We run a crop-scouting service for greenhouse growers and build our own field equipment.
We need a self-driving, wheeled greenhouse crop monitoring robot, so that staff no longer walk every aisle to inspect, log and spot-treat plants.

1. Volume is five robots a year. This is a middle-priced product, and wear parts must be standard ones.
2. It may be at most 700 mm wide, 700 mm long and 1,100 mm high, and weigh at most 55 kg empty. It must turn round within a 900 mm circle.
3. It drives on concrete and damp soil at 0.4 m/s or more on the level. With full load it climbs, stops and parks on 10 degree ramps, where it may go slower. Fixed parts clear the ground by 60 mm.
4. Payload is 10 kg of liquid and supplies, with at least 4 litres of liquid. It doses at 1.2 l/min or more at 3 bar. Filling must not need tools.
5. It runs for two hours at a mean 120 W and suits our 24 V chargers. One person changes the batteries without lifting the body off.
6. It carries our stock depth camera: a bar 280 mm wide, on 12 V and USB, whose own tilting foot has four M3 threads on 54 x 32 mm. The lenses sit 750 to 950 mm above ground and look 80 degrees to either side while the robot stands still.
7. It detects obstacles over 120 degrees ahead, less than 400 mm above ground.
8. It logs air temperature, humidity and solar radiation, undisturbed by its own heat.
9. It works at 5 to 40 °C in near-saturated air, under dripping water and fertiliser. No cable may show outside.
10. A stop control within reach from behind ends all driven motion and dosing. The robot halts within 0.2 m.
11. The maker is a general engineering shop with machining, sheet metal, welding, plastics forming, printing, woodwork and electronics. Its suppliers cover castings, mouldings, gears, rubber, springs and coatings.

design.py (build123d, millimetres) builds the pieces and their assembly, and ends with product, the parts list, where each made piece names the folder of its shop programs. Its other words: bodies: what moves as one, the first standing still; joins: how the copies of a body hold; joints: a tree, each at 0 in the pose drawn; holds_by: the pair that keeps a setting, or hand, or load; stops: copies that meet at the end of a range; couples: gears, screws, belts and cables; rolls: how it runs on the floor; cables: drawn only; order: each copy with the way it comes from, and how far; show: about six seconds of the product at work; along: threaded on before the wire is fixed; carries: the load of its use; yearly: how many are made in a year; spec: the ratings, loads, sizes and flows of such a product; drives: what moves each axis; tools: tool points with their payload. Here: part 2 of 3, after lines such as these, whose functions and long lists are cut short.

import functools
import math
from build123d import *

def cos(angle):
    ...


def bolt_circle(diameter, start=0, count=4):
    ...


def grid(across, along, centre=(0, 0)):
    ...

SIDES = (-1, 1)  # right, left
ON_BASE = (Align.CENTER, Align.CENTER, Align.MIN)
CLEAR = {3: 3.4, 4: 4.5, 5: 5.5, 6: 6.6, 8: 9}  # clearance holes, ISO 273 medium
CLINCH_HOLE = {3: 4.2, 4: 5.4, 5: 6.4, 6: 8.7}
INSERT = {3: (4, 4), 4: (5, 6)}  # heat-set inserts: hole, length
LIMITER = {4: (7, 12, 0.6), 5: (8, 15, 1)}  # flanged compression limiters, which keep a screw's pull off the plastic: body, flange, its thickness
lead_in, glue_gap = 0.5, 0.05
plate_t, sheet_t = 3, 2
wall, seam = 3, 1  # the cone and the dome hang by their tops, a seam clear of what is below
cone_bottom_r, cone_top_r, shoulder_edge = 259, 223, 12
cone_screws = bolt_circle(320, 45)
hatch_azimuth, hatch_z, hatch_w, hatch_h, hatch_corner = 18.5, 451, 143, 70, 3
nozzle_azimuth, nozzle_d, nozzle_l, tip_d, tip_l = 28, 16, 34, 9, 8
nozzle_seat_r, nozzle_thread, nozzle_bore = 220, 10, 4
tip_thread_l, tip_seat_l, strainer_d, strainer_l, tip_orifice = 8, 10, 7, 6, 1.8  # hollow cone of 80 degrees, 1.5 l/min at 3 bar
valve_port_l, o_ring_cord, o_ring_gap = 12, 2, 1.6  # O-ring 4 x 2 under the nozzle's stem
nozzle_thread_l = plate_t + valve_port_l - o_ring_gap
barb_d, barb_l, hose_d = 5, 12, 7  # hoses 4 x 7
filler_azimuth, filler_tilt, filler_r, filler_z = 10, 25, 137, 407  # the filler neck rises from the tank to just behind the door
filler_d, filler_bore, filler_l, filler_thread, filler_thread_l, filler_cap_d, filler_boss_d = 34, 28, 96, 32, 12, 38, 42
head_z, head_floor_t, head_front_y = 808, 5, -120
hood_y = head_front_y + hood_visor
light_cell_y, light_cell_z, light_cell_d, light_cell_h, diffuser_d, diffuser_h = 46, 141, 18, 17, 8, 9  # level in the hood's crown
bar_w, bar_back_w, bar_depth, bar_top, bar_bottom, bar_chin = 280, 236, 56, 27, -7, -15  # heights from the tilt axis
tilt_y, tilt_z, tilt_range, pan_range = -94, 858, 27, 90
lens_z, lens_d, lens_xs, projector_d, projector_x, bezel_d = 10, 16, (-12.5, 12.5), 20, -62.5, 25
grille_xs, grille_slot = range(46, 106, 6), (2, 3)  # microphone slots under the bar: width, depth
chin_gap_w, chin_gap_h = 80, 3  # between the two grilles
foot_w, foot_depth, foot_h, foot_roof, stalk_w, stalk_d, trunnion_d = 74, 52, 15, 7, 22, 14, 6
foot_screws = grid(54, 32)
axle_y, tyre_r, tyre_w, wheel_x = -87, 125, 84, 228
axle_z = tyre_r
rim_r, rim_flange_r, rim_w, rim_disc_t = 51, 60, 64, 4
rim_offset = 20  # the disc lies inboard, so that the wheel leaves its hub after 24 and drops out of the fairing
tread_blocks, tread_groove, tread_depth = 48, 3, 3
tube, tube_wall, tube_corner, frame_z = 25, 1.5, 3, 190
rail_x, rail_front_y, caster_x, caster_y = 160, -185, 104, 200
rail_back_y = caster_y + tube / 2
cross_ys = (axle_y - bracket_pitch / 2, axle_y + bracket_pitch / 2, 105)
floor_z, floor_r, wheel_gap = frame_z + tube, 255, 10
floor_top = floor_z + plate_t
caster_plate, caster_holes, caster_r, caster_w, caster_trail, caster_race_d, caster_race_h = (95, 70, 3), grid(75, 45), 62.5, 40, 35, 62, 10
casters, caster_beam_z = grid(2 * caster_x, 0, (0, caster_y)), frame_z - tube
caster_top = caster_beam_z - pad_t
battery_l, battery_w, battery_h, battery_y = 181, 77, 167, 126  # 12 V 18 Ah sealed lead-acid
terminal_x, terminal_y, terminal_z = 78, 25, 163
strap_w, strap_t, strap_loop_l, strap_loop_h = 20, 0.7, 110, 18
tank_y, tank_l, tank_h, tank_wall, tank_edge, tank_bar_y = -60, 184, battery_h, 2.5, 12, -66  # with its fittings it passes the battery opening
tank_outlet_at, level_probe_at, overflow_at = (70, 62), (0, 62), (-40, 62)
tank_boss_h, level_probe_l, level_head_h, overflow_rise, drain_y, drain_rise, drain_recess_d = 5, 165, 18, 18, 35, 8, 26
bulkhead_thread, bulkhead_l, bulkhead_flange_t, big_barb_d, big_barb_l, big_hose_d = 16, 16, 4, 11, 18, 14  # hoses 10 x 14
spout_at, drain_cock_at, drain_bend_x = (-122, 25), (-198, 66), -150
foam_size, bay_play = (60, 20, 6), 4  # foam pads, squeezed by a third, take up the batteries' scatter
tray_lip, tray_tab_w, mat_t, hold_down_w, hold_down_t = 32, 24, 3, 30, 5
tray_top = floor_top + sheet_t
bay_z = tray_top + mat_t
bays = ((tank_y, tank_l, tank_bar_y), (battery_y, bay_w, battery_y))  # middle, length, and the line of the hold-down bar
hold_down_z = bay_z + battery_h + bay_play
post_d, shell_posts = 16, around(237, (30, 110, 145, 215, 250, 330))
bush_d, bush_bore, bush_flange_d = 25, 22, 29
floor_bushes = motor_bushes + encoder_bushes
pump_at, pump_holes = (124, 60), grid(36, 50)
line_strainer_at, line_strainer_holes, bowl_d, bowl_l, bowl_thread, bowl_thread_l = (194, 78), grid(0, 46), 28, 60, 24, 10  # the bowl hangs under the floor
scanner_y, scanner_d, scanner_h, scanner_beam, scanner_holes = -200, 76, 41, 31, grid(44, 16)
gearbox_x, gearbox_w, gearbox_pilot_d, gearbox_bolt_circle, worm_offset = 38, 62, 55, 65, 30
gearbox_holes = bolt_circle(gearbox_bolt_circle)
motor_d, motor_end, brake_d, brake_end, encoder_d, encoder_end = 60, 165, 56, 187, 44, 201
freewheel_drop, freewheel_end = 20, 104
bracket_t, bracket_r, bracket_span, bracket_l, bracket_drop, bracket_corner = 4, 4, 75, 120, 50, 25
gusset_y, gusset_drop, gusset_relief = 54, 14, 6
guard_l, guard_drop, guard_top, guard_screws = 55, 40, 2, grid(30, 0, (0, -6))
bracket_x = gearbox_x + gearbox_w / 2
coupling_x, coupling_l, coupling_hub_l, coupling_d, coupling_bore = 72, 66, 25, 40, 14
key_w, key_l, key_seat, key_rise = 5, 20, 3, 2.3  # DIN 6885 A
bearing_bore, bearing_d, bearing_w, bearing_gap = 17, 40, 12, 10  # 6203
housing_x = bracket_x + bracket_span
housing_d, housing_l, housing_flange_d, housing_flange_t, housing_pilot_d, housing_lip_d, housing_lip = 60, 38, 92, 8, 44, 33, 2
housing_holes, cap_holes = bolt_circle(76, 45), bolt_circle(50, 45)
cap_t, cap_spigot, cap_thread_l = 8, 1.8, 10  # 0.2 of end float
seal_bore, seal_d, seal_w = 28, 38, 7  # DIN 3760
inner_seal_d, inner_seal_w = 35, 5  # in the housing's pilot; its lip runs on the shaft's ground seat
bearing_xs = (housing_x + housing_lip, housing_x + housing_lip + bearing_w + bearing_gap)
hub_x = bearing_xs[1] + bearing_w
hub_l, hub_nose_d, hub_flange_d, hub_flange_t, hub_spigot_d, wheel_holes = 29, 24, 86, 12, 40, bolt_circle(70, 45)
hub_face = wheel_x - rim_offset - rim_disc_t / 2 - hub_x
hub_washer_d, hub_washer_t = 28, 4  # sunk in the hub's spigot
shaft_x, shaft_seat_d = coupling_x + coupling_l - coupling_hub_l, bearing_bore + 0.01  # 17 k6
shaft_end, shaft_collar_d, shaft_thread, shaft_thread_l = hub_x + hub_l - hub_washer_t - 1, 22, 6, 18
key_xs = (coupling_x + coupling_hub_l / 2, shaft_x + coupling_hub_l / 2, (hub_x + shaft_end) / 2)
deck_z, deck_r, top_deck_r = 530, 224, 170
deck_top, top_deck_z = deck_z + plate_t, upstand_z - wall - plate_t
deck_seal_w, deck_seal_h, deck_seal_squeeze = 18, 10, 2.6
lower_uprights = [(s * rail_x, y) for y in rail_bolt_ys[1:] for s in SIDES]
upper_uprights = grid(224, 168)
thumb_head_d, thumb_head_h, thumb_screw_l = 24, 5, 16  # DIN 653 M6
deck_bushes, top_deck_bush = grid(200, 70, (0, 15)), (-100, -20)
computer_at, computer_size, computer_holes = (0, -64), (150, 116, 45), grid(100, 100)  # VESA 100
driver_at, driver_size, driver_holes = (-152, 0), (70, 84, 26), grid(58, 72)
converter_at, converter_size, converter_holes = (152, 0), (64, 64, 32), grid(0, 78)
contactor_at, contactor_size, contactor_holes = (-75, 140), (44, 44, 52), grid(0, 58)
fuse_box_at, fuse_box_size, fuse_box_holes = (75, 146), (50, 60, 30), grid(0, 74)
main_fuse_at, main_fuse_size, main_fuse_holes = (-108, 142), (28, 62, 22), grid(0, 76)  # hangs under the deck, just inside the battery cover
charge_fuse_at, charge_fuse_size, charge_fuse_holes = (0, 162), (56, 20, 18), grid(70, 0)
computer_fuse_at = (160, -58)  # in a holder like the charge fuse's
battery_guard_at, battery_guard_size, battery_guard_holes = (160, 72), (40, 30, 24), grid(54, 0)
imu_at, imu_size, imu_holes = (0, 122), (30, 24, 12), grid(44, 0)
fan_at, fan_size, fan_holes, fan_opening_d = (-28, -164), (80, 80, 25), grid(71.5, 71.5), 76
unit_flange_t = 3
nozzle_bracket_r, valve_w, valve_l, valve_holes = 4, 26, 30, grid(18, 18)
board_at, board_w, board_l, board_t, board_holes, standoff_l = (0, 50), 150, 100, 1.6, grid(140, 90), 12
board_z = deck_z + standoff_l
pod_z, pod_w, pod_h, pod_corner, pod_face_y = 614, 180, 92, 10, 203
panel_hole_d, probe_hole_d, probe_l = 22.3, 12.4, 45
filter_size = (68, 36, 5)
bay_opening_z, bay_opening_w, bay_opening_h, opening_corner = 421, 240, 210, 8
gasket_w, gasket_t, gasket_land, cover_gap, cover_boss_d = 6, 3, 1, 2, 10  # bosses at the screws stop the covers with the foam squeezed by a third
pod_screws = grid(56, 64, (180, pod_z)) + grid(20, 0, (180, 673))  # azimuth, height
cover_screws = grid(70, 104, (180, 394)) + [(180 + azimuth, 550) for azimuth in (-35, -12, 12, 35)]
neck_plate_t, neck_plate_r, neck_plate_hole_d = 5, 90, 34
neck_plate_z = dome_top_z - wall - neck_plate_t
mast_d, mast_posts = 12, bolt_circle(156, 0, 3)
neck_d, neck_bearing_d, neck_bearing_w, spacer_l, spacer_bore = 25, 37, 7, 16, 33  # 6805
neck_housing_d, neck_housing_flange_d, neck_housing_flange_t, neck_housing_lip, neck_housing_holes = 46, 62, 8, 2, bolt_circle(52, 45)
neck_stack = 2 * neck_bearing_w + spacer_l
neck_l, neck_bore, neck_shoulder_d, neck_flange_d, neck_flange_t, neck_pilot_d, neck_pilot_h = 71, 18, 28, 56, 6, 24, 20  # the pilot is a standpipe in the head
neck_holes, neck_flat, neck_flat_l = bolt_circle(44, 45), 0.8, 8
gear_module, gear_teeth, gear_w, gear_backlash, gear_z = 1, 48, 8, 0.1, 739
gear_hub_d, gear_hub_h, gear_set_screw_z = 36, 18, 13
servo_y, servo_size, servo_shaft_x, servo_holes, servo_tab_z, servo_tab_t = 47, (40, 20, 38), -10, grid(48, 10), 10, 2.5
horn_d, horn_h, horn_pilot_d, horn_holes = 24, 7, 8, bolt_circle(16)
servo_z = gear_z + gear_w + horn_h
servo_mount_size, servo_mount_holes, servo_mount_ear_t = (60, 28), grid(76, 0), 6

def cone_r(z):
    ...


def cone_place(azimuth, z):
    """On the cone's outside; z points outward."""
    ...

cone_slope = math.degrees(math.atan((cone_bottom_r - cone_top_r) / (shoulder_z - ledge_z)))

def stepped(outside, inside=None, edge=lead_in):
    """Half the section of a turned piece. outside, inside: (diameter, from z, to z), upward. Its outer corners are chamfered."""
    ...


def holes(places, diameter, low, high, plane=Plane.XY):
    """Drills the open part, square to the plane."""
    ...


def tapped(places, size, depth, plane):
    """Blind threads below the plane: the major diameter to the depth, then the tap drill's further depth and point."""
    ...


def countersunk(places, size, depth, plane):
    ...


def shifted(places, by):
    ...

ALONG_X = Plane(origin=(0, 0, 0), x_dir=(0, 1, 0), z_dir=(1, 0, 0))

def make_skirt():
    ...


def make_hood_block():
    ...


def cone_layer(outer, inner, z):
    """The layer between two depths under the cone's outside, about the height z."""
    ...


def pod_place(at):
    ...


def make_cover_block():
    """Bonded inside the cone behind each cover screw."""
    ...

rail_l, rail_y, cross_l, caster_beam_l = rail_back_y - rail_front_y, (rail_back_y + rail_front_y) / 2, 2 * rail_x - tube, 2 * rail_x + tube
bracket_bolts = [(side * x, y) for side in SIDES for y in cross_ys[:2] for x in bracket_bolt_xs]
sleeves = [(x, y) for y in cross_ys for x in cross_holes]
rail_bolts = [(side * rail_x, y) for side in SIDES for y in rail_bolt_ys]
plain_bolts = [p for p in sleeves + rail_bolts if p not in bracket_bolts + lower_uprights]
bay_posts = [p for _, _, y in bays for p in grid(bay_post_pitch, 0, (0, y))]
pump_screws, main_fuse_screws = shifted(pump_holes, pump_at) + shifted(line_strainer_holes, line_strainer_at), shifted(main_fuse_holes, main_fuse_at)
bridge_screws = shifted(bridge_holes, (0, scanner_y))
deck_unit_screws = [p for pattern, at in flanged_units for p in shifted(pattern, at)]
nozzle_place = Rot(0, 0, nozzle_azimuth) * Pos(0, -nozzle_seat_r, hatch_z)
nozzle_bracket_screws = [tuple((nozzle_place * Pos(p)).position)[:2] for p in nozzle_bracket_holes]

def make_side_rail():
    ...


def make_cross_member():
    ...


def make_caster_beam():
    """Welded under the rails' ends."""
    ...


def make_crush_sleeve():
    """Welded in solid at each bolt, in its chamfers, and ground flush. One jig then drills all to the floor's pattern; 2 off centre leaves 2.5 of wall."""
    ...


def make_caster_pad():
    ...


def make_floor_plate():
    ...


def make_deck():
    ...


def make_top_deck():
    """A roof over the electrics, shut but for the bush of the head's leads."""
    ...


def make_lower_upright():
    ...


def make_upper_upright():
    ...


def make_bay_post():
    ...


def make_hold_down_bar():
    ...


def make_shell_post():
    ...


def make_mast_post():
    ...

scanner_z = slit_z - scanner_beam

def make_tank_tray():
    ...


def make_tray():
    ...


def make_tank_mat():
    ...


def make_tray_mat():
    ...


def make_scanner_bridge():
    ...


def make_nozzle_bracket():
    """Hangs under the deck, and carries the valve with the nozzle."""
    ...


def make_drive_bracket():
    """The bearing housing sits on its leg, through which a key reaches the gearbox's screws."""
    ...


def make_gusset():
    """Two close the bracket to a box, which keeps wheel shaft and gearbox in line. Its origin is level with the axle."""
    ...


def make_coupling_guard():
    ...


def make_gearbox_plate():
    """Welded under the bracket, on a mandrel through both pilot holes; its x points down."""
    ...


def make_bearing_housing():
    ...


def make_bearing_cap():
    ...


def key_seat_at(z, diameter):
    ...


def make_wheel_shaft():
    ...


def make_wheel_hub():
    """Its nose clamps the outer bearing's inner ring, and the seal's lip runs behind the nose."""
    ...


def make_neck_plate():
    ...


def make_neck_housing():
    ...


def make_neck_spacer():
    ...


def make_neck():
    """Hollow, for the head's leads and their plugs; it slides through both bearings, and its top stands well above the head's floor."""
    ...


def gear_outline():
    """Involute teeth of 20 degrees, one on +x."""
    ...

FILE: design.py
gear_ring_l = neck_plate_z - neck_stack - gear_z - gear_hub_h


def make_gear_ring():
    """Between the neck's gear and the lower bearing's inner ring, it keeps the head from lifting."""
    with BuildPart() as ring:
        revolve(stepped([(neck_shoulder_d, 0, gear_ring_l)], [(neck_d + 0.03, 0, gear_ring_l)], 0.3), Axis.Z)
    return ring.part


def make_neck_gear():
    """A stock gear, bored, faced and tapped."""
    with BuildPart() as gear:
        extrude(gear_outline(), gear_w)
        holes([(0, 0)], gear_hub_d, 0, gear_w)
        revolve(stepped([(gear_hub_d + 2, 0, gear_w - 1), (gear_hub_d, gear_w - 1, gear_hub_h)], [(neck_d + 0.03, 0, gear_hub_h)]), Axis.Z)
        holes([(0, gear_set_screw_z)], 4, 0, gear_hub_d, ALONG_X)
    return gear.part


def make_servo_gear():
    with BuildPart() as gear:
        extrude(gear_outline(), gear_w)
        holes([(0, 0)], horn_pilot_d + 0.1, 0, gear_w)
        holes(horn_holes, CLEAR[3], 0, gear_w)
    return gear.part


servo_mount_h = neck_plate_z - servo_z - servo_tab_z


def make_servo_mount():
    with BuildPart() as mount:
        with BuildSketch():
            RectangleRounded(*servo_mount_size, 4)
        extrude(amount=servo_mount_h)
        with BuildSketch(Plane.XY.offset(servo_mount_h)):
            SlotCenterToCenter(2 * servo_mount_holes[1][0], 16)
        extrude(amount=-servo_mount_ear_t)
        Box(servo_size[0] + 0.8, servo_size[1] + 0.8, servo_mount_h, align=ON_BASE, mode=Mode.SUBTRACT)
        with Locations((0, servo_mount_size[1] / 2, servo_mount_h - 10)):
            Box(12, servo_mount_size[1], 12, mode=Mode.SUBTRACT)  # window for the lead
        holes(servo_holes, 2.3, 0, 11)  # pilots for 2.9 tapping screws
        holes(servo_mount_holes, CLEAR[4], 0, servo_mount_h)
    return mount.part


nozzle_relief_d, nozzle_relief_w = 8, 2.5


def make_nozzle():
    """Carries the spray tip, which unscrews from outside with its strainer."""
    with BuildPart() as nozzle:
        with BuildSketch(Plane.XZ):
            stem = [(nozzle_thread / 2 - 1, -nozzle_thread_l), (nozzle_thread / 2, 1 - nozzle_thread_l), (nozzle_thread / 2, -nozzle_relief_w), (nozzle_relief_d / 2, -nozzle_relief_w), (nozzle_relief_d / 2, 0)]
            barrel = [(nozzle_d / 2, 0), (nozzle_d / 2, nozzle_l), (nozzle_bore / 2, nozzle_l), (nozzle_bore / 2, -nozzle_thread_l)]
            Polygon(*stem, *barrel, align=None)
        revolve(axis=Axis.Z)
        tapped([(0, 0)], nozzle_thread, tip_seat_l, Plane.XY.offset(nozzle_l))
    return nozzle.part


def make_controller_board():
    with BuildPart() as board:
        with BuildSketch():
            Rectangle(board_w, board_l)
        extrude(amount=board_t)
        holes(board_holes, 3.2, 0, board_t)
    return board.part


# Bought units


def make_tyre():
    crown_w = tyre_w - 12
    with BuildPart() as tyre:
        with BuildSketch(Plane.XZ) as casing:
            with BuildLine():
                for side in SIDES:
                    Polyline((rim_r, 0), (rim_r, side * rim_w / 2), (rim_flange_r, side * rim_w / 2))
                    ThreePointArc((rim_flange_r, side * rim_w / 2), (tyre_r - 40, side * tyre_w / 2), (tyre_r - 16, side * crown_w / 2))
                ThreePointArc((tyre_r - 16, -crown_w / 2), (tyre_r, 0), (tyre_r - 16, crown_w / 2))
            make_face()
            fillet(casing.vertices().group_by(Axis.X)[-1], 20)
            with Locations(*[(tyre_r - z**2 / 96, z) for z in (-22, -8, 8, 22)]):
                Rectangle(2 * tread_depth, tread_groove, mode=Mode.SUBTRACT)
        revolve(axis=Axis.Z)
        for side in SIDES:
            groove = [(tyre_r - tread_depth, 8), (tyre_r - 9, 22), (tyre_r - 22, crown_w / 2 + 1), (tyre_r - 22, tyre_w), (tyre_r + 2, tyre_w), (tyre_r + 2, 8)]
            with BuildPart(mode=Mode.PRIVATE) as cutter:
                with BuildSketch(Plane.XZ):
                    Polygon(*[(r, side * (z - 0.5)) for r, z in groove[::-side]], align=None)
                extrude(amount=tread_groove / 2, both=True)
            with PolarLocations(0, tread_blocks, side * 90 / tread_blocks):
                add(cutter.part, mode=Mode.SUBTRACT)
    return tyre.part


def make_rim():
    with BuildPart() as rim:
        barrel = [(rim_r, rim_w / 2), (rim_flange_r, rim_w / 2), (rim_flange_r, rim_w / 2 + 3), (rim_r - 1, rim_w / 2 + 3), (rim_r - 4, rim_w / 2 - 6)]
        disc = [(r, side * rim_disc_t / 2 - rim_offset) for side in (1, -1) for r in (rim_r - 6, hub_spigot_d / 2 + 0.1)[::side]]
        with BuildSketch(Plane.XZ):
            Polygon(*barrel, *disc, *[(r, -z) for r, z in reversed(barrel)], align=None)
        revolve(axis=Axis.Z)
        holes(wheel_holes, CLEAR[8], -rim_w / 2, 0)
        with Locations((rim_r - 8, 0, rim_w / 4)):
            Cylinder(3, 26, rotation=(0, -20, 0))  # the inner tube's valve
    return rim.part


def make_gearmotor():
    """Size 030 worm box, with the motor, its brake and its encoder toward -y. The output shaft plugs in from either side."""
    with BuildPart() as unit:
        with BuildSketch(ALONG_X):
            with Locations((0, 7)):
                RectangleRounded(84, 98, 16)
        extrude(amount=gearbox_w / 2, both=True)
        with Locations(ALONG_X):
            Cylinder(gearbox_pilot_d / 2, gearbox_w + 4)
        with Locations(Pos(0, 0, worm_offset) * Rot(90, 0, 0)):
            revolve_steps = [(44, 40, 48), (motor_d, 48, 56), (motor_d - 3, 56, motor_end - 24), (motor_d, motor_end - 24, motor_end), (brake_d, motor_end, brake_end), (encoder_d, brake_end, encoder_end)]
            add(turned(revolve_steps))
        with Locations(Pos(0, 0, -freewheel_drop) * Rot(90, 0, 0)):  # the freewheel's knob, drawn engaged and fixed
            add(turned([(14, 38, 48), (6, 48, freewheel_end - 12), (18, freewheel_end - 12, freewheel_end)]))
        holes([(0, 0)], 20.1, -gearbox_w, gearbox_w, ALONG_X)
        for side in SIDES:
            holes(gearbox_holes, 6, side * gearbox_w / 2 - 12, side * gearbox_w / 2 + 12, ALONG_X)
    return unit.part


def turned(outside, inside=None, edge=lead_in):
    with BuildPart() as piece:
        revolve(stepped(outside, inside, edge), Axis.Z)
    return piece.part


def make_gearmotor_shaft():
    face = gearbox_w / 2 + 2
    with BuildPart() as shaft:
        revolve(stepped([(20, -face, face), (coupling_bore, face, coupling_x + coupling_hub_l - gearbox_x)]), Axis.Z)
        extrude(key_seat_at(key_xs[0] - gearbox_x, coupling_bore), key_w, mode=Mode.SUBTRACT)
    return shaft.part


def coupling_sectors(start, angle, length=coupling_l - 2 * coupling_hub_l):
    with BuildPart() as jaws:
        with BuildSketch(Plane.XZ), Locations((9, coupling_hub_l)):
            Rectangle(coupling_d / 2 - 9, length, align=Align.MIN)
        revolve(axis=Axis.Z, revolution_arc=angle)
    return [jaws.part.rotate(Axis.Z, start + turn) for turn in (0, 120, 240)]


def make_coupling_hub():
    with BuildPart() as hub:
        revolve(stepped([(coupling_d, 0, coupling_hub_l)], [(coupling_bore + 0.02, 0, coupling_hub_l)], 0), Axis.Z)
        chamfer(hub.faces().sort_by(Axis.Z)[0].edges(), 1)
        add(coupling_sectors(10, 40, coupling_l - 2 * coupling_hub_l - 2))
        Box(coupling_bore / 2 + key_rise, key_w, coupling_hub_l, align=(Align.MIN, Align.CENTER, Align.MIN), mode=Mode.SUBTRACT)
        holes([(0, coupling_hub_l / 2)], 5, 0, coupling_d, ALONG_X)
    return hub.part


def make_coupling_spider():
    with BuildPart() as spider:
        revolve(stepped([(18, coupling_hub_l, coupling_l - coupling_hub_l)], [(10, coupling_hub_l, coupling_l - coupling_hub_l)], 0), Axis.Z)
        add(coupling_sectors(-10, 20) + coupling_sectors(50, 20))
    return spider.part


def make_key():
    with BuildPart() as key:
        extrude(key_seat_at(0, 2 * key_seat), key_w)
    return key.part


def make_hub_washer():
    with BuildPart() as washer:
        revolve(stepped([(hub_washer_d, 0, hub_washer_t)], edge=0.3), Axis.Z)
        countersunk([(0, 0)], shaft_thread, hub_washer_t, Plane.XY.offset(hub_washer_t))
    return washer.part


def make_caster_plate():
    with BuildPart() as plate:
        with BuildSketch():
            RectangleRounded(*caster_plate[:2], 8)
        extrude(amount=-caster_plate[2])
        revolve(stepped([(caster_race_d, -caster_race_h, -2)]), Axis.Z)
        holes([(0, 0)], 20.1, -caster_race_h, -2)
        holes(caster_holes, CLEAR[8], -caster_plate[2], 0)
    return plate.part


def make_caster_fork():
    drop, crown = caster_r - caster_top, -caster_race_h - 8
    with BuildPart() as fork:
        revolve(stepped([(caster_race_d + 4, crown, -caster_race_h), (20, -caster_race_h, -3)]), Axis.Z)
        for side in SIDES:
            with BuildSketch(ALONG_X.offset(side * (caster_w / 2 + 3))):
                Polygon((-19, crown + 4), (caster_trail - 13, drop - 4), (caster_trail + 14, drop), (caster_trail + 4, -40), (19, crown + 4), align=None)
                with Locations((caster_trail, drop)):
                    Circle(15)
            extrude(amount=side * 3)
        with Locations(Pos(0, caster_trail, drop) * ALONG_X.location):
            Cylinder(6, caster_w + 26)
            with Locations(*[(0, 0, side * (caster_w / 2 + 9)) for side in SIDES]):
                Cylinder(9, 6)
    return fork.part


def make_caster_wheel():
    with BuildPart() as wheel:
        hub, web, tread = caster_w / 2 + 2.5, 6, caster_w / 2
        half = [(6.05, hub), (18, hub), (20, web), (caster_r - 19, web), (caster_r - 17, tread), (caster_r, tread)]
        with BuildSketch(Plane.XZ) as section:
            Polygon(*[(r, -z) for r, z in half], *reversed(half), align=None)
            fillet(section.vertices().group_by(Axis.X)[-1], 10)
        revolve(axis=Axis.Z)
    return wheel.part


def make_battery():
    with BuildPart() as battery:
        with BuildSketch():
            RectangleRounded(battery_l, battery_w, 4)
        extrude(amount=battery_h)
        fillet(battery.edges().group_by(Axis.Z)[-1], 3)
        with Locations(*grid(2 * terminal_x + 6, 0, (0, terminal_y + 3))), Locations((0, 0, terminal_z - 10)):
            Box(28, 28, 20, align=ON_BASE, mode=Mode.SUBTRACT)
        with Locations(*grid(2 * terminal_x, 0, (0, terminal_y))), Locations((0, 0, terminal_z - 10)):
            Cylinder(6, 10, align=ON_BASE)  # M5 terminals
    return battery.part


def make_battery_strap():
    """Drawn tight round the battery's length, with a loop for the hand on top; its buckle is not drawn"""
    with BuildPart() as strap:
        with BuildSketch(Plane.XZ):
            with Locations((0, battery_h)):
                Ellipse(strap_loop_l / 2, strap_loop_h)
                Ellipse(strap_loop_l / 2 - strap_t, strap_loop_h - strap_t, mode=Mode.SUBTRACT)
            with Locations((0, battery_h / 2)):
                RectangleRounded(battery_l + 2 * strap_t, battery_h + 2 * strap_t, strap_t)
                Rectangle(battery_l, battery_h, mode=Mode.SUBTRACT)
        extrude(amount=strap_w / 2, both=True)
    return strap.part


def heading(start, end):
    """Turns z level, to point from one place to another."""
    return Rot(0, 0, math.degrees(math.atan2(end[1] - start[1], end[0] - start[0]))) * Rot(0, 90, 0)


elbow_d = 20
big_barb_end, level_seat = elbow_d / 2 + big_barb_l, Plane.XY.offset(tank_h + tank_boss_h)
overflow_barb = Pos(*overflow_at, tank_h + overflow_rise) * heading((overflow_at[0], tank_y + overflow_at[1]), spout_at)
drain_barb = Pos(big_barb_end - battery_l / 2, drain_y, drain_rise) * Rot(0, -90, 0)
filler_place = Rot(0, 0, filler_azimuth) * Pos(0, -filler_r, filler_z) * Rot(90 - filler_tilt, 0, 0)  # z runs up the neck
cock_barb = Pos(0, 0, bay_z + drain_rise - floor_top) * heading(drain_cock_at, (drain_bend_x, tank_y + drain_y))


def make_tank():
    """Its drain spigot lies in a recess, so that the tank passes between the battery's posts."""
    socket = Plane(Pos(0, -tank_y, -bay_z) * filler_place)
    elbow, recess = socket.offset(-filler_bore), Plane(drain_barb).offset(elbow_d / 2)
    with BuildPart() as room:
        with Locations((0, 0, tank_wall)):
            Box(battery_l - 2 * tank_wall, tank_l - 2 * tank_wall, tank_h - 2 * tank_wall, align=ON_BASE)
        fillet(room.edges(), tank_edge - tank_wall)
        holes([(0, 0)], drain_recess_d + 2 * tank_wall, -tank_wall, big_barb_end, recess)
    with BuildPart() as tank:
        Box(battery_l, tank_l, tank_h, align=ON_BASE)
        fillet(tank.edges(), tank_edge)
        holes([(0, 0)], drain_recess_d, 0, big_barb_end, recess)
        with BuildSketch(elbow):
            Circle(filler_boss_d / 2)
        extrude(amount=filler_bore)
        with Locations(elbow):
            Sphere(filler_boss_d / 2 - 0.5)
        with Locations((*overflow_at, tank_h)):
            add(turned([(elbow_d, -2, overflow_rise + elbow_d / 2)]))
        with Locations(overflow_barb, drain_barb):
            Cylinder(big_barb_d / 2, big_barb_end, align=ON_BASE)
        add(room.part, mode=Mode.SUBTRACT)
        with Locations((*tank_outlet_at, tank_h)):
            add(turned([(8, 2 * tank_wall - tank_h, -2), (16, -2, tank_boss_h), (barb_d, tank_boss_h, tank_boss_h + barb_l)]))  # dip tube
        with Locations((*level_probe_at, tank_h)):
            add(turned([(26, -8, tank_boss_h)]))
        holes([(0, 0)], filler_thread, 0, filler_bore, elbow)
        holes([tank_outlet_at], 3.5, 2 * tank_wall, tank_h + tank_boss_h + barb_l)
        holes([overflow_at], 12, tank_h - 2 * tank_wall, tank_h + overflow_rise + 6)
        for barb in (overflow_barb, drain_barb):
            holes([(0, 0)], 9, 0, big_barb_end, Plane(barb))
        holes([level_probe_at], 12, -14, 0, level_seat)
    return tank.part


def make_filler_neck():
    """A ring behind its mouth throws drips off beside the scanner."""
    mouth = filler_l - filler_thread_l
    outside = [(filler_thread, -filler_thread_l, 0), (filler_d, 0, mouth - 5), (filler_cap_d + 2, mouth - 5, mouth - 2), (filler_thread, mouth - 2, filler_l)]
    return turned(outside, [(filler_bore, -filler_thread_l, filler_l)], 0.3)


def make_filler_cap():
    with BuildPart() as cap:
        revolve(stepped([(filler_cap_d, -filler_thread_l, 2)]), Axis.Z)
        with BuildSketch():
            SlotOverall(filler_d, 5)  # a rib to turn it by, through the hatch
        extrude(amount=10)
        holes([(0, 0)], filler_thread, -filler_thread_l, 0)
    return cap.part


line_strainer_size, line_strainer_ports = (34, 34, 30), grid(0, 16)


def make_line_strainer():
    with BuildPart() as head:
        add(flanged_unit(line_strainer_size, line_strainer_holes))
        with Locations(*[(x, y, line_strainer_size[2]) for x, y in line_strainer_ports]):
            Cylinder(barb_d / 2, barb_l, align=ON_BASE)
        holes([(0, 0)], bowl_thread, 0, bowl_thread_l + 2)
        holes(line_strainer_ports, 3.5, 0, line_strainer_size[2] + barb_l)
    return head.part


def make_strainer_bowl():
    """Unscrews by hand from under the skirt, with its screen, which is not drawn"""
    with BuildPart() as bowl:
        revolve(stepped([(bowl_d, -bowl_l, 0), (bowl_thread, 0, bowl_thread_l)]), Axis.Z)
        holes([(0, 0)], bowl_thread - 4, 3 - bowl_l, bowl_thread_l)
    return bowl.part


def make_level_probe():
    return turned([(8, -level_probe_l, -10), (12, -10, 0), (22, 0, level_head_h)])


def make_overflow_spout():
    top = bulkhead_flange_t + big_barb_l
    outside = [(big_hose_d, -4 * bulkhead_l, -bulkhead_l), (bulkhead_thread, -bulkhead_l, 0), (24, 0, bulkhead_flange_t), (big_barb_d, bulkhead_flange_t, top)]
    return turned(outside, [(9, -4 * bulkhead_l, top)], 0.3)


def make_drain_cock():
    """Opened from under the skirt by turning its spout; drawn shut"""
    with BuildPart() as cock:
        revolve(stepped([(13, -2.5 * bulkhead_l, -bulkhead_l), (bulkhead_thread, -bulkhead_l, 0), (24, 0, bulkhead_flange_t), (elbow_d, bulkhead_flange_t, 24)]), Axis.Z)
        with Locations(cock_barb):
            Cylinder(big_barb_d / 2, big_barb_end, align=ON_BASE)
        holes([(0, 0)], 8, -2.5 * bulkhead_l, 0)
    return cock.part


def flanged_unit(size, pattern, studs=()):
    """A box on a flange, with its terminals (x, y) on top."""
    with BuildPart() as unit:
        with BuildSketch():
            RectangleRounded(max(size[0], 2 * pattern[-1][0] + 12), max(size[1], 2 * pattern[-1][1] + 12), 4)
        extrude(amount=unit_flange_t)
        with BuildSketch():
            RectangleRounded(*size[:2], 3)
        extrude(amount=size[2])
        for x, y in studs:
            with Locations((x, y, size[2])):
                Cylinder(3.5, stud_h, align=ON_BASE)
        holes(pattern, CLEAR[4], 0, unit_flange_t)
    return unit.part


stud_h = 5
main_fuse_studs, charge_fuse_studs, battery_guard_studs = grid(0, 40), grid(40, 0), grid(24, 0)
converter_studs = [(-20, 20), (-20, 0), (-20, -20)]  # in, board, computer
contactor_studs = [(12, -12), (-12, -12), (-12, 12)]  # in, out, coil
fuse_box_studs = [(15, 20), (15, 0), (-15, 20), (-15, 0), (15, -20), (-15, -20), (0, -10)]  # plus, minus, contactor, driver minus, guard, charger minus, sense
driver_studs = [(12, 24), (24, 12), (8, 4), (8, -10), (20, -22)]  # plus, minus, left motor, right motor, signal
computer_ports = [(55, 44), (-55, 44), (-35, 44), (10, 44)]  # supply, controller, scanner, camera


def make_main_fuse():
    return flanged_unit(main_fuse_size, main_fuse_holes, main_fuse_studs)


def make_charge_fuse():
    return flanged_unit(charge_fuse_size, charge_fuse_holes, charge_fuse_studs)


def make_battery_guard():
    return flanged_unit(battery_guard_size, battery_guard_holes, battery_guard_studs)


def make_converter():
    return flanged_unit(converter_size, converter_holes, converter_studs)


def make_contactor():
    return flanged_unit(contactor_size, contactor_holes, contactor_studs)


def make_fuse_box():
    return flanged_unit(fuse_box_size, fuse_box_holes, fuse_box_studs)


def make_inertial_unit():
    return flanged_unit(imu_size, imu_holes, [(0, 0)])


def make_motor_driver():
    with BuildPart() as driver:
        add(flanged_unit((driver_size[0] - 8, driver_size[1] - 26, driver_size[2]), driver_holes, driver_studs))
        with Locations(*[(x, 0, 8) for x in (-26, -20, -14, -8)]):
            Box(3, driver_size[1], driver_size[2], align=ON_BASE, mode=Mode.SUBTRACT)  # cooling fins
    return driver.part


def make_computer():
    with BuildPart() as computer:
        with BuildSketch():
            RectangleRounded(*computer_size[:2], 6)
        extrude(amount=computer_size[2])
        with Locations((0, -14, computer_size[2])), GridLocations(8, 0, 17, 1):
            Box(4, computer_size[1] - 20, 16, mode=Mode.SUBTRACT)
        with Locations(*[(x, y, computer_size[2]) for x, y in computer_ports]):
            Box(15, 8, stud_h, align=ON_BASE)
        holes(computer_holes, 4, 0, 9)
    return computer.part


def make_fan():
    with BuildPart() as fan:
        with BuildSketch():
            RectangleRounded(*fan_size[:2], 4)
            Circle(fan_opening_d / 2, mode=Mode.SUBTRACT)
            Circle(16)
        extrude(amount=fan_size[2])
        with Locations((0, 0, 0), (0, 0, fan_size[2] - 2)):  # finger guards
            with PolarLocations(0, 2, 45, 180):
                Box(fan_opening_d + 2, 3, 2, align=ON_BASE)
            for diameter in (46, 60):
                add(make_ring(diameter, diameter + 3, 2))
        with PolarLocations(25, 7), Locations((0, 0, 14)):
            Box(22, 18, 1.5, rotation=(40, 0, 0))
        holes(fan_holes, CLEAR[4], 0, fan_size[2])
    return fan.part


pump_ports, pump_port_z, pump_lead_at = grid(22, 0, (0, -42)), 56, (0, 46, 44)


def make_pump():
    with BuildPart() as pump:
        with BuildSketch():
            RectangleRounded(48, 62, 4)
        extrude(amount=unit_flange_t)
        Box(20, 50, 20, align=ON_BASE)
        with Locations((0, 18, 30)):
            Cylinder(14, 72, rotation=(90, 0, 0))
        with Locations((0, -42, 6)):
            Box(42, 22, 40, align=ON_BASE)
        with Locations((0, -25, 30)):
            Cylinder(12, 16, rotation=(90, 0, 0))
        with Locations(*[(x, y, 40) for x, y in pump_ports]):
            Cylinder(barb_d / 2, pump_port_z - 40, align=ON_BASE)
        holes(pump_holes, CLEAR[4], 0, unit_flange_t)
    return pump.part


valve_lead_at = (30, 12, -valve_l / 2)


def make_valve():
    """Its outlet faces +z, and its coil +x, away from the filler neck."""
    with BuildPart() as valve:
        Box(valve_w, valve_w, valve_l, align=(Align.CENTER, Align.CENTER, Align.MAX))
        with Locations((valve_w, 0, -valve_l / 2)):
            Cylinder(12, 30, rotation=(0, 90, 0))
        with Locations((0, 0, -valve_l - barb_l)):
            Cylinder(barb_d / 2, barb_l, align=ON_BASE)
        holes([(0, 0)], nozzle_thread, 1 - valve_port_l, 0)
        holes([(0, 0)], 8.2, -valve_port_l, 0)
        holes([(0, 0)], 3, -valve_l - barb_l, 0)
        holes(valve_holes, 3, -8, 0)
    return valve.part


def make_spray_tip():
    """Its swirl core and the strainer's mesh are not drawn"""
    back = -tip_thread_l - strainer_l
    with BuildPart() as tip:
        with BuildSketch(Plane.XZ):
            stem = [(strainer_d / 2, back), (strainer_d / 2, -tip_thread_l), (nozzle_thread / 2, -tip_thread_l), (nozzle_thread / 2, 0)]
            cap = [(nozzle_d / 2, 0), (nozzle_d / 2, 2), (tip_d / 2, tip_l), (tip_orifice, tip_l)]
            chamber = [(tip_orifice / 2, tip_l - 1), (tip_orifice / 2, tip_l - 2), (nozzle_bore / 2, tip_l - 4), (nozzle_bore / 2, back)]
            Polygon(*stem, *cap, *chamber, align=None)
        revolve(axis=Axis.Z)
    return tip.part


def make_o_ring():
    with BuildPart() as ring:
        Torus((nozzle_bore + o_ring_cord) / 2, o_ring_cord / 2)
    return ring.part


def make_foam_pad():
    with BuildPart() as pad:
        Box(*foam_size, align=ON_BASE)
    return pad.part


def make_deck_seal():
    """Stuck round the cone's inside, it comes down on the deck's rim and parts the fan's two sides."""
    low, high = [deck_top - deck_seal_squeeze + z for z in (0, deck_seal_h)]
    with BuildPart() as seal:
        with BuildSketch(Plane.XZ):
            outer = [(cone_r(z) - wall / cos(cone_slope), z) for z in (low, high)]
            Polygon(*outer, *[(r - deck_seal_w, z) for r, z in reversed(outer)], align=None)
        revolve(axis=Axis.Z)
    return seal.part


def cover_gasket(width, height, z):
    """Stuck under a cover, all round its opening and inside its screws; drawn into the cone by its squeeze."""
    with BuildPart() as gasket:
        with BuildSketch(Plane.XZ):
            for reach, mode in ((gasket_land + gasket_w, Mode.ADD), (gasket_land, Mode.SUBTRACT)):
                RectangleRounded(width + 2 * reach, height + 2 * reach, opening_corner + reach, mode=mode)
        extrude(amount=-2 * cone_bottom_r)
        with Locations(Rot(0, 0, 90)):
            add(cone_layer(-cover_gap, gasket_t - cover_gap, z), mode=Mode.INTERSECT)
    return gasket.part


def make_panel_gasket():
    return cover_gasket(pod_w, pod_h, pod_z)


def make_cover_gasket():
    return cover_gasket(bay_opening_w, bay_opening_h, bay_opening_z)


def make_air_filter():
    with BuildPart() as mat:
        Box(*filter_size, align=ON_BASE)
    return mat.part


def make_scanner():
    with BuildPart() as scanner:
        revolve(stepped([(scanner_d, 0, scanner_beam - 10), (scanner_d - 8, scanner_beam - 10, scanner_h)], edge=2), Axis.Z)
        holes(grid(24, 0, (0, scanner_beam)), 11, scanner_d / 2 - 10, scanner_d, Plane.XZ)
        holes(scanner_holes, 3, 0, 8)
    return scanner.part


def make_camera_foot():
    rise = tilt_z - head_z - head_floor_t
    with BuildPart() as foot:
        for z, width, depth, corner in ((0, foot_w, foot_depth, 8), (foot_h, foot_w - 2, foot_depth - 2, 8), (foot_h + foot_roof, stalk_w + 6, stalk_d + 2, 4)):
            with BuildSketch(Plane.XY.offset(z)):
                RectangleRounded(width, depth, corner)
        loft(ruled=True)
        Box(stalk_w, stalk_d, rise, align=ON_BASE)
        with Locations(Pos(0, 0, rise) * ALONG_X.location):
            Cylinder(stalk_d / 2, stalk_w)
            Cylinder(trunnion_d / 2, stalk_w + 12)
        holes(foot_screws, 3, 0, 8)
    return foot.part


def make_camera_bar():
    front = Plane.XZ.offset(bar_depth / 2)
    with BuildPart() as bar:
        for plane, width, top, corner in ((front, bar_w, bar_top, 5), (front.offset(-bar_depth), bar_back_w, bar_top - 6, 5)):
            with BuildSketch(plane), Locations((0, (top + bar_bottom) / 2)):
                RectangleRounded(width, top - bar_bottom, corner)
        loft(ruled=True)
        fillet(bar.faces().sort_by(Axis.Y)[0].edges(), 2)
        with BuildSketch(Plane.XY.offset(bar_chin)):  # microphone housing
            RectangleRounded(bar_back_w - 4, bar_depth - 12, 8)
        extrude(amount=-bar_chin)
        fillet(bar.faces().sort_by(Axis.Z)[0].edges(), 4)
        with Locations((0, 0, bar_chin)):
            Box(chin_gap_w, bar_depth, 2 * chin_gap_h, mode=Mode.SUBTRACT)
        with Locations(*[(side * x, 6 - bar_depth / 2, bar_bottom - 1) for side in SIDES for x in grille_xs]):
            Box(grille_slot[0], 2 * grille_slot[1], -bar_chin, align=(Align.CENTER, Align.CENTER, Align.MAX), mode=Mode.SUBTRACT)
        with BuildSketch(ALONG_X):  # room for the foot's stalk to swing
            Circle(stalk_d / 2 + 1)
            Polygon((-stalk_d / 2 - 1, 2), (-stalk_d - 4, bar_chin - 1), (stalk_d + 4, bar_chin - 1), (stalk_d / 2 + 1, 2), align=None)
        extrude(amount=stalk_w / 2 + 0.2, both=True, mode=Mode.SUBTRACT)
        holes([(0, 0)], trunnion_d + 0.1, -stalk_w / 2 - 6.5, stalk_w / 2 + 6.5, ALONG_X)
        holes([(x, lens_z) for x in lens_xs], lens_d, -3, 1, front)
        holes([(projector_x, lens_z)], projector_d, -3, 1, front)
        holes([(projector_x, lens_z)], bezel_d, -1, 1, front)
    return bar.part


def make_camera_lens():
    return turned([(lens_d, 0, 1), (lens_d / 2, 1, 2.4)], edge=0.3)


def make_projector_window():
    return turned([(projector_d, 0, 2.4)], edge=0.3)


def make_servo():
    """Standard size, its output face on z = 0 and its case above."""
    with BuildPart() as servo:
        with BuildSketch():
            RectangleRounded(*servo_size[:2], 2)
        extrude(amount=servo_size[2])
        with Locations((0, 0, servo_tab_z - servo_tab_t)):
            Box(servo_size[0] + 15, servo_size[1] - 1, servo_tab_t, align=ON_BASE)
        holes(servo_holes, CLEAR[3], 0, servo_tab_z)
        holes([(servo_shaft_x, 0)], 6.1, 0, 8)
    return servo.part


def make_servo_horn():
    with BuildPart() as horn:
        revolve(stepped([(horn_pilot_d, -3, 0), (horn_d, 0, horn_h - 2), (10, horn_h - 2, horn_h), (6, horn_h, horn_h + 7)], edge=0.3), Axis.Z)
        holes(horn_holes, 3, 0, horn_h - 2)
    return horn.part


panel_thread, panel_thread_l, stop_l = 22, 16, 35
isolator_d, isolator_l, isolator_studs = 42, 28, grid(16, 0)
socket_sleeves = bolt_circle(8, 0, 3)  # plus, minus, inhibit


def make_stop_button():
    with BuildPart() as button:
        revolve(stepped([(20, -stop_l, -panel_thread_l), (panel_thread, -panel_thread_l, 0), (30, 0, 10), (20, 10, 22), (40, 22, 34)], edge=0), Axis.Z)
        fillet(button.edges().sort_by(Axis.Z)[-1], 8)
    return button.part


def make_isolator():
    """Goes through the panel from behind, its key first."""
    with BuildPart() as switch:
        revolve(stepped([(isolator_d, -isolator_l, 0), (panel_thread, 0, panel_thread_l), (12, panel_thread_l, panel_thread_l + 4)]), Axis.Z)
        with BuildSketch(Plane.XY.offset(panel_thread_l + 4)):
            SlotOverall(21, 6, rotation=90)
        extrude(amount=14)
        with Locations(*[(x, y, -isolator_l - stud_h) for x, y in isolator_studs]):
            Cylinder(3.5, stud_h, align=ON_BASE)
    return switch.part


def make_charging_socket():
    with BuildPart() as socket:
        revolve(stepped([(panel_thread, -panel_thread_l - 8, 0), (30, 0, 4)]), Axis.Z)
        holes([(0, 0)], 16, 1, 4)
        holes([(x, -z) for x, z in socket_sleeves], 2.4, -10, 1)  # sleeves, so that no live pin lies bare
    return socket.part


def make_air_probe():
    with BuildPart() as probe:
        revolve(stepped([(12, -14, 0), (20, 0, 4), (12, 4, probe_l)]), Axis.Z)
        with Locations(*[(0, 0, z) for z in range(12, probe_l, 5)]):
            Cone(15, 12, 2, align=ON_BASE)  # louvres of the shield
    return probe.part


def make_light_cell():
    return turned([(8, -12, 0), (light_cell_d, 0, light_cell_h), (diffuser_d, light_cell_h, light_cell_h + diffuser_h)])


def make_cable_bush():
    return turned([(bush_d, -plate_t - 3, 0), (bush_flange_d, 0, 2)], [(bush_bore, -plate_t - 3, 2)], 0.4)


def make_tube_plug():
    with BuildPart() as plug:
        with BuildSketch():
            RectangleRounded(tube, tube, tube_corner)
        extrude(amount=3)
        with BuildSketch():
            RectangleRounded(tube - 2 * tube_wall, tube - 2 * tube_wall, tube_corner - tube_wall)
        extrude(amount=-10)
    return plug.part


# Standard parts

CAP_HEAD = {3: 5.5, 4: 7, 5: 8.5, 6: 10, 8: 13}
BUTTON_HEAD = {3: (5.7, 1.65), 4: (7.6, 2.2), 5: (9.5, 2.75), 8: (14, 4.4)}
HEX_KEY = {3: 2, 4: 2.5, 5: 3, 6: 4, 8: 5}


def key_socket(flats, top, depth):
    with BuildSketch(Plane.XY.offset(top - depth)) as socket:
        RegularPolygon(flats / 2, 6, major_radius=False)
    return socket.sketch

@functools.cache
def make_cap_screw(d, length):
    with BuildPart() as screw:
        revolve(stepped([(d, -length, 0), (CAP_HEAD[d], 0, d)], edge=0.3), Axis.Z)
        extrude(key_socket(HEX_KEY[d] * 1.2, d, d / 2), d, mode=Mode.SUBTRACT)
    return screw.part


@functools.cache
def make_button_screw(d, length):
    head_d, head_h = BUTTON_HEAD.get(d, (5.5, 2.4))
    with BuildPart() as screw:
        with BuildSketch(Plane.XZ):
            with BuildLine():
                Polyline((head_d / 4, head_h), (0, head_h), (0, -length), (d / 2 - 0.4, -length), (d / 2, 0.4 - length), (d / 2, 0), (head_d / 2, 0), (head_d / 2, head_h / 6))
                RadiusArc((head_d / 2, head_h / 6), (head_d / 4, head_h), -head_d / 2)
            make_face()
        revolve(axis=Axis.Z)
        extrude(key_socket(HEX_KEY[round(d)], head_h, 0.7 * head_h), head_h, mode=Mode.SUBTRACT)
    return screw.part


@functools.cache
def make_countersunk_screw(d, length):
    head_r = 1.12 * d
    with BuildPart() as screw:
        with BuildSketch(Plane.XZ):
            Polygon((0, -length), (d / 2, -length), (d / 2, d / 2 - head_r), (head_r, 0), (0, 0), align=None)
        revolve(axis=Axis.Z)
        extrude(key_socket(HEX_KEY[d], 0, d / 2), d, mode=Mode.SUBTRACT)
    return screw.part


@functools.cache
def make_thumb_screw():
    return turned([(6, -thumb_screw_l, 0), (thumb_head_d, 0, thumb_head_h)], edge=0.4)


@functools.cache
def make_set_screw(d, length):
    with BuildPart() as screw:
        revolve(stepped([(d, -length, 0)], edge=0.4), Axis.Z)
        extrude(key_socket(d / 2, 0, d / 2), d, mode=Mode.SUBTRACT)
    return screw.part


@functools.cache
def make_nut(d, flats, height):
    with BuildPart() as nut:
        extrude(key_socket(flats, 0, 0), height)
        holes([(0, 0)], d, 0, height)
    return nut.part


@functools.cache
def make_ring(bore, outside, width):
    """Washers, seals, standoffs and bearing rings."""
    return turned([(outside, 0, width)], [(bore, 0, width)], 0)


@functools.cache
def make_clinch_nut(d):
    body, height = {4: (7.9, 2), 5: (8.7, 2), 6: (11, 4)}[d]
    return turned([(CLINCH_HOLE[d], -0.9, 0), (body, 0, height)], [(d, -0.9, height)], 0)


@functools.cache
def make_insert(d):
    outside, length = INSERT[d]
    return turned([(outside, -length, 0)], [(d, -length, 0)], 0)


@functools.cache
def make_limiter(d, length):
    """Ordered 0.1 shorter than the wall, which it nips by that much; drawn as long as the wall"""
    body, flange, thickness = LIMITER[d]
    return turned([(body, -length, 0), (flange, 0, thickness)], [(CLEAR[d], -length, thickness)], 0)


@functools.cache
def make_pin(d, length):
    return turned([(d, 0, length)], edge=0.2)


# Places

UP, DOWN = Location(), Rot(180, 0, 0)
gear_line = math.degrees(math.atan2(servo_y, servo_shaft_x))
servo_gear_place = Pos(servo_shaft_x, servo_y, gear_z) * Rot(0, 0, 2 * gear_line + 180 + 180 / gear_teeth)
hatch_place = Rot(0, 0, hatch_azimuth) * Pos(0, 0, hatch_z)
hood_place = Pos(0, hood_y, head_z)
bar_place = Pos(0, tilt_y, tilt_z)
bar_face = bar_place * Pos(0, 3 - bar_depth / 2, lens_z) * Rot(90, 0, 0)
valve_place = nozzle_place * Rot(90, 0, 0) * Pos(0, 0, -plate_t)
cell_place = hood_place * Pos(0, light_cell_y, light_cell_z)
cover_places = [cone_place(*screw) for screw in pod_screws + cover_screws]
pod_centre = Pos(0, 0, pod_z)
battery_ys = [battery_y + side * battery_w / 2 for side in SIDES]
caster_axles = [(x, y + caster_trail, caster_r) for x, y in casters]
battery_places = [Pos(0, y, bay_z) * Rot(0, 0, turn) for y, turn in zip(battery_ys, (180, 0))]
tank_place, line_strainer_place = Pos(0, tank_y, bay_z), Pos(*line_strainer_at, floor_top)
level_place, cock_place = tank_place * level_seat.location * Pos(level_probe_at), Pos(*drain_cock_at, floor_top)
tip_place = valve_place * Pos(0, 0, plate_t + nozzle_l)
plug_places = [Pos(side * rail_x, y, frame_z + tube / 2) * Rot(turn, 0, 0) for y, turn in ((rail_front_y, 90), (rail_back_y, -90)) for side in SIDES]
plug_places += [Pos(side * caster_beam_l / 2, caster_y, caster_beam_z + tube / 2) * Rot(0, side * 90, 0) for side in SIDES]


def at(places, z, way=UP):
    return [Pos(x, y, z) * way for x, y in places]


def on_axle(distance, places=((0, 0),), way=UP):
    """Right side first; z points outward and x down."""
    return [Plane((0, axle_y, axle_z), x_dir=(0, 0, -1), z_dir=(side, 0, 0)).location * Pos(x, y, distance) * way for side in SIDES for x, y in places]


def on_gussets(depth, places=((0, 0),)):
    """Right drive first, front gusset first; z points outward and y up."""
    return [Pos(side * (bracket_x + bracket_span / 2), axle_y + way * (gusset_y - depth), axle_z) * Rot(0, 0, 90 + way * 90) * Rot(90, 0, 0) * Pos(p) for side in SIDES for way in SIDES for p in places]


def foam_places(middle, length, bar):
    """On both lips, both posts, and twice under the bar; z points at the load."""
    lips = [Pos(0, middle + side * (length / 2 + bay_play), floor_top + tray_lip - foam_size[1] / 2) * Rot(side * 90, 0, 0) for side in SIDES]
    posts = [Pos(side * (battery_l / 2 + bay_play), bar, bay_z + battery_h / 2) * Rot(0, -side * 90, 0) for side in SIDES]
    return lips + posts + at(grid(battery_l / 2, 0, (0, bar)), hold_down_z, DOWN)


def on_pod(*places, depth=0):
    return [pod_centre * pod_place(p) * Pos(0, 0, -depth) for p in places]


if __name__ == "__main__":
    rail, cross_member, bracket, tyre, rim = make_side_rail(), make_cross_member(), make_drive_bracket(), make_tyre(), make_rim()
    gearmotor, gearmotor_shaft, coupling_hub, spider, key = make_gearmotor(), make_gearmotor_shaft(), make_coupling_hub(), make_coupling_spider(), make_key()
    housing, cap, shaft, hub = make_bearing_housing(), make_bearing_cap(), make_wheel_shaft(), make_wheel_hub()
    battery, bush, plug, fuse_holder = make_battery(), make_cable_bush(), make_tube_plug(), make_charge_fuse()
    pad, swivel, fork, roller = make_caster_pad(), make_caster_plate(), make_caster_fork(), make_caster_wheel()
    lower_upright, upper_upright, shell_post, mast_post = make_lower_upright(), make_upper_upright(), make_shell_post(), make_mast_post()
    gearbox_plate, sleeve, block, lens = make_gearbox_plate(), make_crush_sleeve(), make_hood_block(), make_camera_lens()
    gusset, guard, hold_down, foam, bay_post = make_gusset(), make_coupling_guard(), make_hold_down_bar(), make_foam_pad(), make_bay_post()
    cover_block, hub_washer, strap, air_filter = make_cover_block(), make_hub_washer(), make_battery_strap(), make_air_filter()
    assembly = Compound(children=[
        *[Pos(side * rail_x, rail_y, frame_z + tube / 2) * Rot(0, 0, 90) * rail for side in SIDES],  # Side rail
        *[Pos(0, y, frame_z + tube / 2) * cross_member for y in cross_ys],  # Cross member
        *[place * sleeve for place in at(sleeves + rail_bolts, frame_z)],  # Crush sleeve
        Pos(0, caster_y, caster_beam_z + tube / 2) * make_caster_beam(),  # Caster beam-1
        *[place * pad for place in at(casters, caster_top)],  # Caster pad
        *[place * plug for place in plug_places],  # Tube plug
        Pos(0, 0, floor_z) * make_floor_plate(),  # Floor plate-1
        *[place * make_cap_screw(6, 40) for place in at(bracket_bolts, frame_z - bracket_t, DOWN)],  # Bracket bolt
        *[place * make_cap_screw(6, 35) for place in at(plain_bolts, frame_z, DOWN)],  # Frame bolt
        *[place * make_clinch_nut(6) for place in at(bracket_bolts + plain_bolts, floor_top)],  # Frame nut
        *[place * bush for place in at(floor_bushes, floor_top) + at(deck_bushes, deck_top) + at([top_deck_bush], top_deck_z + plate_t)],  # Cable bush
        *[place * swivel for place in at(casters, caster_top)],  # Caster plate
        *[place * fork for place in at(casters, caster_top)],  # Caster fork
        *[Pos(axle) * Rot(0, 90, 0) * roller for axle in caster_axles],  # Caster wheel
        *[place * make_button_screw(8, 12) for centre in casters for place in at(shifted(caster_holes, centre), caster_top - caster_plate[2], DOWN)],  # Caster screw
        *[Pos(side * bracket_x, axle_y, axle_z) * Rot(0, 0, 90 - side * 90) * bracket for side in SIDES],  # Drive bracket
        *[place * gearbox_plate for place in on_axle(bracket_x)],  # Gearbox plate
        *[place * gusset for place in on_gussets(bracket_t)],  # Gusset
        *[Pos(side * (bracket_x + bracket_span / 2), axle_y, axle_z) * Rot(0, 0, 90) * guard for side in SIDES],  # Coupling guard
        *[place * make_button_screw(4, 6) for place in on_gussets(-sheet_t, guard_screws)],  # Guard screw
        *[Pos(side * gearbox_x, axle_y, axle_z) * gearmotor for side in SIDES],  # Gearmotor
        *[place * gearmotor_shaft for place in on_axle(gearbox_x)],  # Gearmotor shaft
        *[place * make_cap_screw(6, 12) for place in on_axle(bracket_x + bracket_t, gearbox_holes)],  # Gearbox screw
        *[place * coupling_hub for place in on_axle(coupling_x) + on_axle(coupling_x + coupling_l, way=DOWN)],  # Coupling hub
        *[place * spider for place in on_axle(coupling_x)],  # Coupling spider
        *[place * make_set_screw(5, 10) for x in key_xs[:2] for place in on_axle(x, [(coupling_bore / 2 - key_seat + key_w + 10, 0)], Rot(0, 90, 0))],  # Coupling screw
        *[place * key for x, d in zip(key_xs, (coupling_bore, coupling_bore, bearing_bore)) for place in on_axle(x, [(d / 2 - key_seat, 0)])],  # Key
        *[place * housing for place in on_axle(housing_x)],  # Bearing housing
        *[place * make_cap_screw(6, 20) for place in on_axle(housing_x + housing_flange_t, housing_holes)],  # Housing screw
        *[place * make_clinch_nut(6) for place in on_axle(housing_x - bracket_t, housing_holes, DOWN)],  # Housing nut
        *[place * shaft for place in on_axle(shaft_x)],  # Wheel shaft
        *[place * make_ring(bearing_bore, 24.4, bearing_w) for x in bearing_xs for place in on_axle(x)],  # Wheel bearing inner ring
        *[place * make_ring(24.6, bearing_d, bearing_w) for x in bearing_xs for place in on_axle(x)],  # Wheel bearing outer ring
        *[place * cap for place in on_axle(housing_x + housing_l)],  # Bearing cap
        *[place * make_ring(seal_bore, seal_d, seal_w) for place in on_axle(housing_x + housing_l + cap_t - seal_w)],  # Shaft seal
        *[place * make_ring(bearing_bore, inner_seal_d, inner_seal_w) for place in on_axle(housing_x - inner_seal_w)],  # Inner shaft seal
        *[place * make_button_screw(4, 16) for place in on_axle(housing_x + housing_l + cap_t, cap_holes)],  # Cap screw
        *[place * hub for place in on_axle(hub_x)],  # Wheel hub
        *[place * hub_washer for place in on_axle(hub_x + hub_l - hub_washer_t)],  # Hub washer
        *[place * make_countersunk_screw(shaft_thread, 20) for place in on_axle(hub_x + hub_l)],  # Hub screw
        *[place * rim for place in on_axle(wheel_x)],  # Rim
        *[place * tyre for place in on_axle(wheel_x)],  # Tyre
        *[place * make_cap_screw(8, 16) for place in on_axle(hub_x + hub_face + rim_disc_t, wheel_holes)],  # Wheel screw
        Pos(0, tank_y, floor_top) * Rot(0, 0, 90) * make_tank_tray(),  # Tank tray-1
        Pos(0, battery_y, floor_top) * Rot(0, 0, 90) * make_tray(),  # Tray-1
        Pos(0, tank_y, tray_top) * make_tank_mat(),  # Tank mat-1
        Pos(0, battery_y, tray_top) * make_tray_mat(),  # Tray mat-1
        *[place * battery for place in battery_places],  # Battery
        *[place * strap for place in battery_places],  # Battery strap
        tank_place * make_tank(),  # Tank-1
        filler_place * make_filler_neck(),  # Filler neck-1
        filler_place * Pos(0, 0, filler_l) * make_filler_cap(),  # Filler cap-1
        line_strainer_place * make_line_strainer(),  # Line strainer-1
        line_strainer_place * make_strainer_bowl(),  # Strainer bowl-1
        level_place * make_level_probe(),  # Level probe-1
        Pos(*spout_at, floor_top) * make_overflow_spout(),  # Overflow spout-1
        cock_place * make_drain_cock(),  # Drain cock-1
        *[place * make_nut(bulkhead_thread, 24, 8) for place in at([spout_at, drain_cock_at], floor_z, DOWN)],  # Bulkhead nut
        *[place * bay_post for place in at(bay_posts, tray_top)],  # Bay post
        *[place * make_cap_screw(6, 16) for place in at(bay_posts, floor_z, DOWN)],  # Tray screw
        *[Pos(0, y, hold_down_z) * hold_down for _, _, y in bays],  # Hold-down bar
        *[place * make_thumb_screw() for place in at(bay_posts, hold_down_z + hold_down_t)],  # Hold-down screw
        *[place * foam for bay in bays for place in foam_places(*bay)],  # Foam pad
        *[place * make_clinch_nut(5) for place in at(cone_screws, top_deck_z, DOWN)],  # Cone nut
        Pos(*pump_at, floor_top) * make_pump(),  # Pump-1
        Pos(*main_fuse_at, deck_z) * DOWN * make_main_fuse(),  # Main fuse-1
        *[place * make_cap_screw(4, 10) for place in at(pump_screws, floor_top + unit_flange_t) + at(bridge_screws, floor_top + sheet_t)],  # Floor screw
        *[place * make_clinch_nut(4) for place in at(pump_screws + bridge_screws, floor_z, DOWN)],  # Floor nut
        Pos(0, scanner_y, floor_top) * make_scanner_bridge(),  # Scanner bridge-1
        Pos(0, scanner_y, scanner_z) * make_scanner(),  # Laser scanner-1
        *[place * make_button_screw(3, 8) for place in at(shifted(scanner_holes, (0, scanner_y)), scanner_z - sheet_t, DOWN)],  # Scanner screw
        *[place * shell_post for place in at(shell_posts, floor_top)],  # Shell post
        *[place * make_cap_screw(5, 12) for place in at(shell_posts, floor_z, DOWN) + at(mast_posts, top_deck_z, DOWN)],  # Post screw
        *[place * lower_upright for place in at(lower_uprights, floor_top)],  # Lower upright
        *[place * make_cap_screw(6, 45) for place in at(lower_uprights, frame_z, DOWN)],  # Upright bolt
        Pos(0, 0, deck_z) * make_deck(),  # Deck-1
        *[place * upper_upright for place in at(upper_uprights, deck_top)],  # Upper upright
        *[place * make_cap_screw(6, 16) for place in at(lower_uprights, deck_top) + at(upper_uprights, top_deck_z + plate_t)],  # Upright screw
        *[place * make_cap_screw(6, 16) for place in at(upper_uprights, deck_z, DOWN)],  # Top screw
        Pos(*computer_at, deck_top) * make_computer(),  # Computer-1
        *[place * make_cap_screw(4, 10) for place in at(shifted(computer_holes, computer_at), deck_z, DOWN)],  # Computer screw
        Pos(*driver_at, deck_top) * make_motor_driver(),  # Motor driver-1
        Pos(*converter_at, deck_top) * make_converter(),  # Converter-1
        Pos(*contactor_at, deck_top) * make_contactor(),  # Contactor-1
        Pos(*fuse_box_at, deck_top) * make_fuse_box(),  # Fuse box-1
        Pos(*imu_at, deck_top) * make_inertial_unit(),  # Inertial unit-1
        Pos(*charge_fuse_at, deck_top) * fuse_holder,  # Charge fuse-1
        Pos(*computer_fuse_at, deck_top) * fuse_holder,  # Computer fuse-1
        Pos(*battery_guard_at, deck_top) * make_battery_guard(),  # Battery guard-1
        *[place * make_cap_screw(4, 10) for place in at(deck_unit_screws, deck_top + unit_flange_t) + at(nozzle_bracket_screws, deck_top) + at(main_fuse_screws, deck_z - unit_flange_t, DOWN)],  # Deck screw
        Pos(*fan_at, deck_top) * make_fan(),  # Fan-1
        *[place * make_cap_screw(4, 30) for place in at(shifted(fan_holes, fan_at), deck_top + fan_size[2])],  # Fan screw
        *[place * make_clinch_nut(4) for place in at(deck_unit_screws + shifted(fan_holes, fan_at), deck_z, DOWN) + at(main_fuse_screws, deck_top) + at(nozzle_bracket_screws, deck_z - plate_t, DOWN)],  # Deck nut
        *[place * make_ring(3, CLINCH_HOLE[3], standoff_l) for place in at(shifted(board_holes, board_at), deck_z)],  # Standoff
        Pos(*board_at, board_z) * make_controller_board(),  # Controller board-1
        *[place * make_button_screw(3, 8) for place in at(shifted(board_holes, board_at), board_z + board_t)],  # Board screw
        nozzle_place * Rot(0, 0, 90) * make_nozzle_bracket(),  # Nozzle bracket-1
        valve_place * make_valve(),  # Dosing valve-1
        *[valve_place * Pos(x, y, plate_t) * make_button_screw(3, 10) for x, y in valve_holes[1:3]],  # Valve screw
        valve_place * Pos(0, 0, o_ring_gap / 2 - valve_port_l) * make_o_ring(),  # O-ring-1
        valve_place * Pos(0, 0, plate_t) * make_nozzle(),  # Nozzle-1
        tip_place * make_spray_tip(),  # Spray tip-1
        Pos(0, 0, top_deck_z) * make_top_deck(),  # Top deck-1
        *[place * mast_post for place in at(mast_posts, top_deck_z + plate_t)],  # Mast post
        Pos(0, 0, neck_plate_z) * make_neck_plate(),  # Neck plate-1
        *[place * make_countersunk_screw(5, 16) for place in at(mast_posts, neck_plate_z + neck_plate_t)],  # Mast screw
        Pos(0, 0, neck_plate_z) * make_neck_housing(),  # Neck housing-1
        *[place * make_countersunk_screw(4, 12) for place in at(neck_housing_holes, neck_plate_z + neck_plate_t)],  # Neck housing screw
        *[Pos(0, 0, neck_plate_z - depth) * make_ring(neck_d, 28.8, neck_bearing_w) for depth in (neck_stack, neck_bearing_w)],  # Neck bearing inner ring
        *[Pos(0, 0, neck_plate_z - depth) * make_ring(29, neck_bearing_d, neck_bearing_w) for depth in (neck_stack, neck_bearing_w)],  # Neck bearing outer ring
        Pos(0, 0, neck_plate_z - neck_bearing_w - spacer_l) * make_neck_spacer(),  # Neck spacer-1
        Pos(0, 0, head_z) * make_neck(),  # Neck-1
        Pos(0, 0, gear_z) * make_neck_gear(),  # Neck gear-1
        Pos(0, 0, gear_z + gear_hub_h) * make_gear_ring(),  # Gear ring-1
        Pos(neck_d / 2 - neck_flat + 6, 0, gear_z + gear_set_screw_z) * Rot(0, 90, 0) * make_set_screw(4, 6),  # Gear set screw-1
        Pos(0, servo_y, servo_z + servo_tab_z) * make_servo_mount(),  # Servo mount-1
        *[place * make_cap_screw(4, 10) for place in at(shifted(servo_mount_holes, (0, servo_y)), neck_plate_z - servo_mount_ear_t, DOWN)],  # Servo mount screw
        Pos(0, servo_y, servo_z) * make_servo(),  # Pan servo-1
        *[place * make_button_screw(2.9, 9.5) for place in at(shifted(servo_holes, (0, servo_y)), servo_z + servo_tab_z - servo_tab_t, DOWN)],  # Servo screw
        servo_gear_place * Pos(0, 0, gear_w) * make_servo_horn(),  # Servo horn-1
        servo_gear_place * make_servo_gear(),  # Servo gear-1
        *[servo_gear_place * place * make_cap_screw(3, 12) for place in at(horn_holes, 0, DOWN)],  # Horn screw
        Location() * make_skirt(),  # Skirt-1
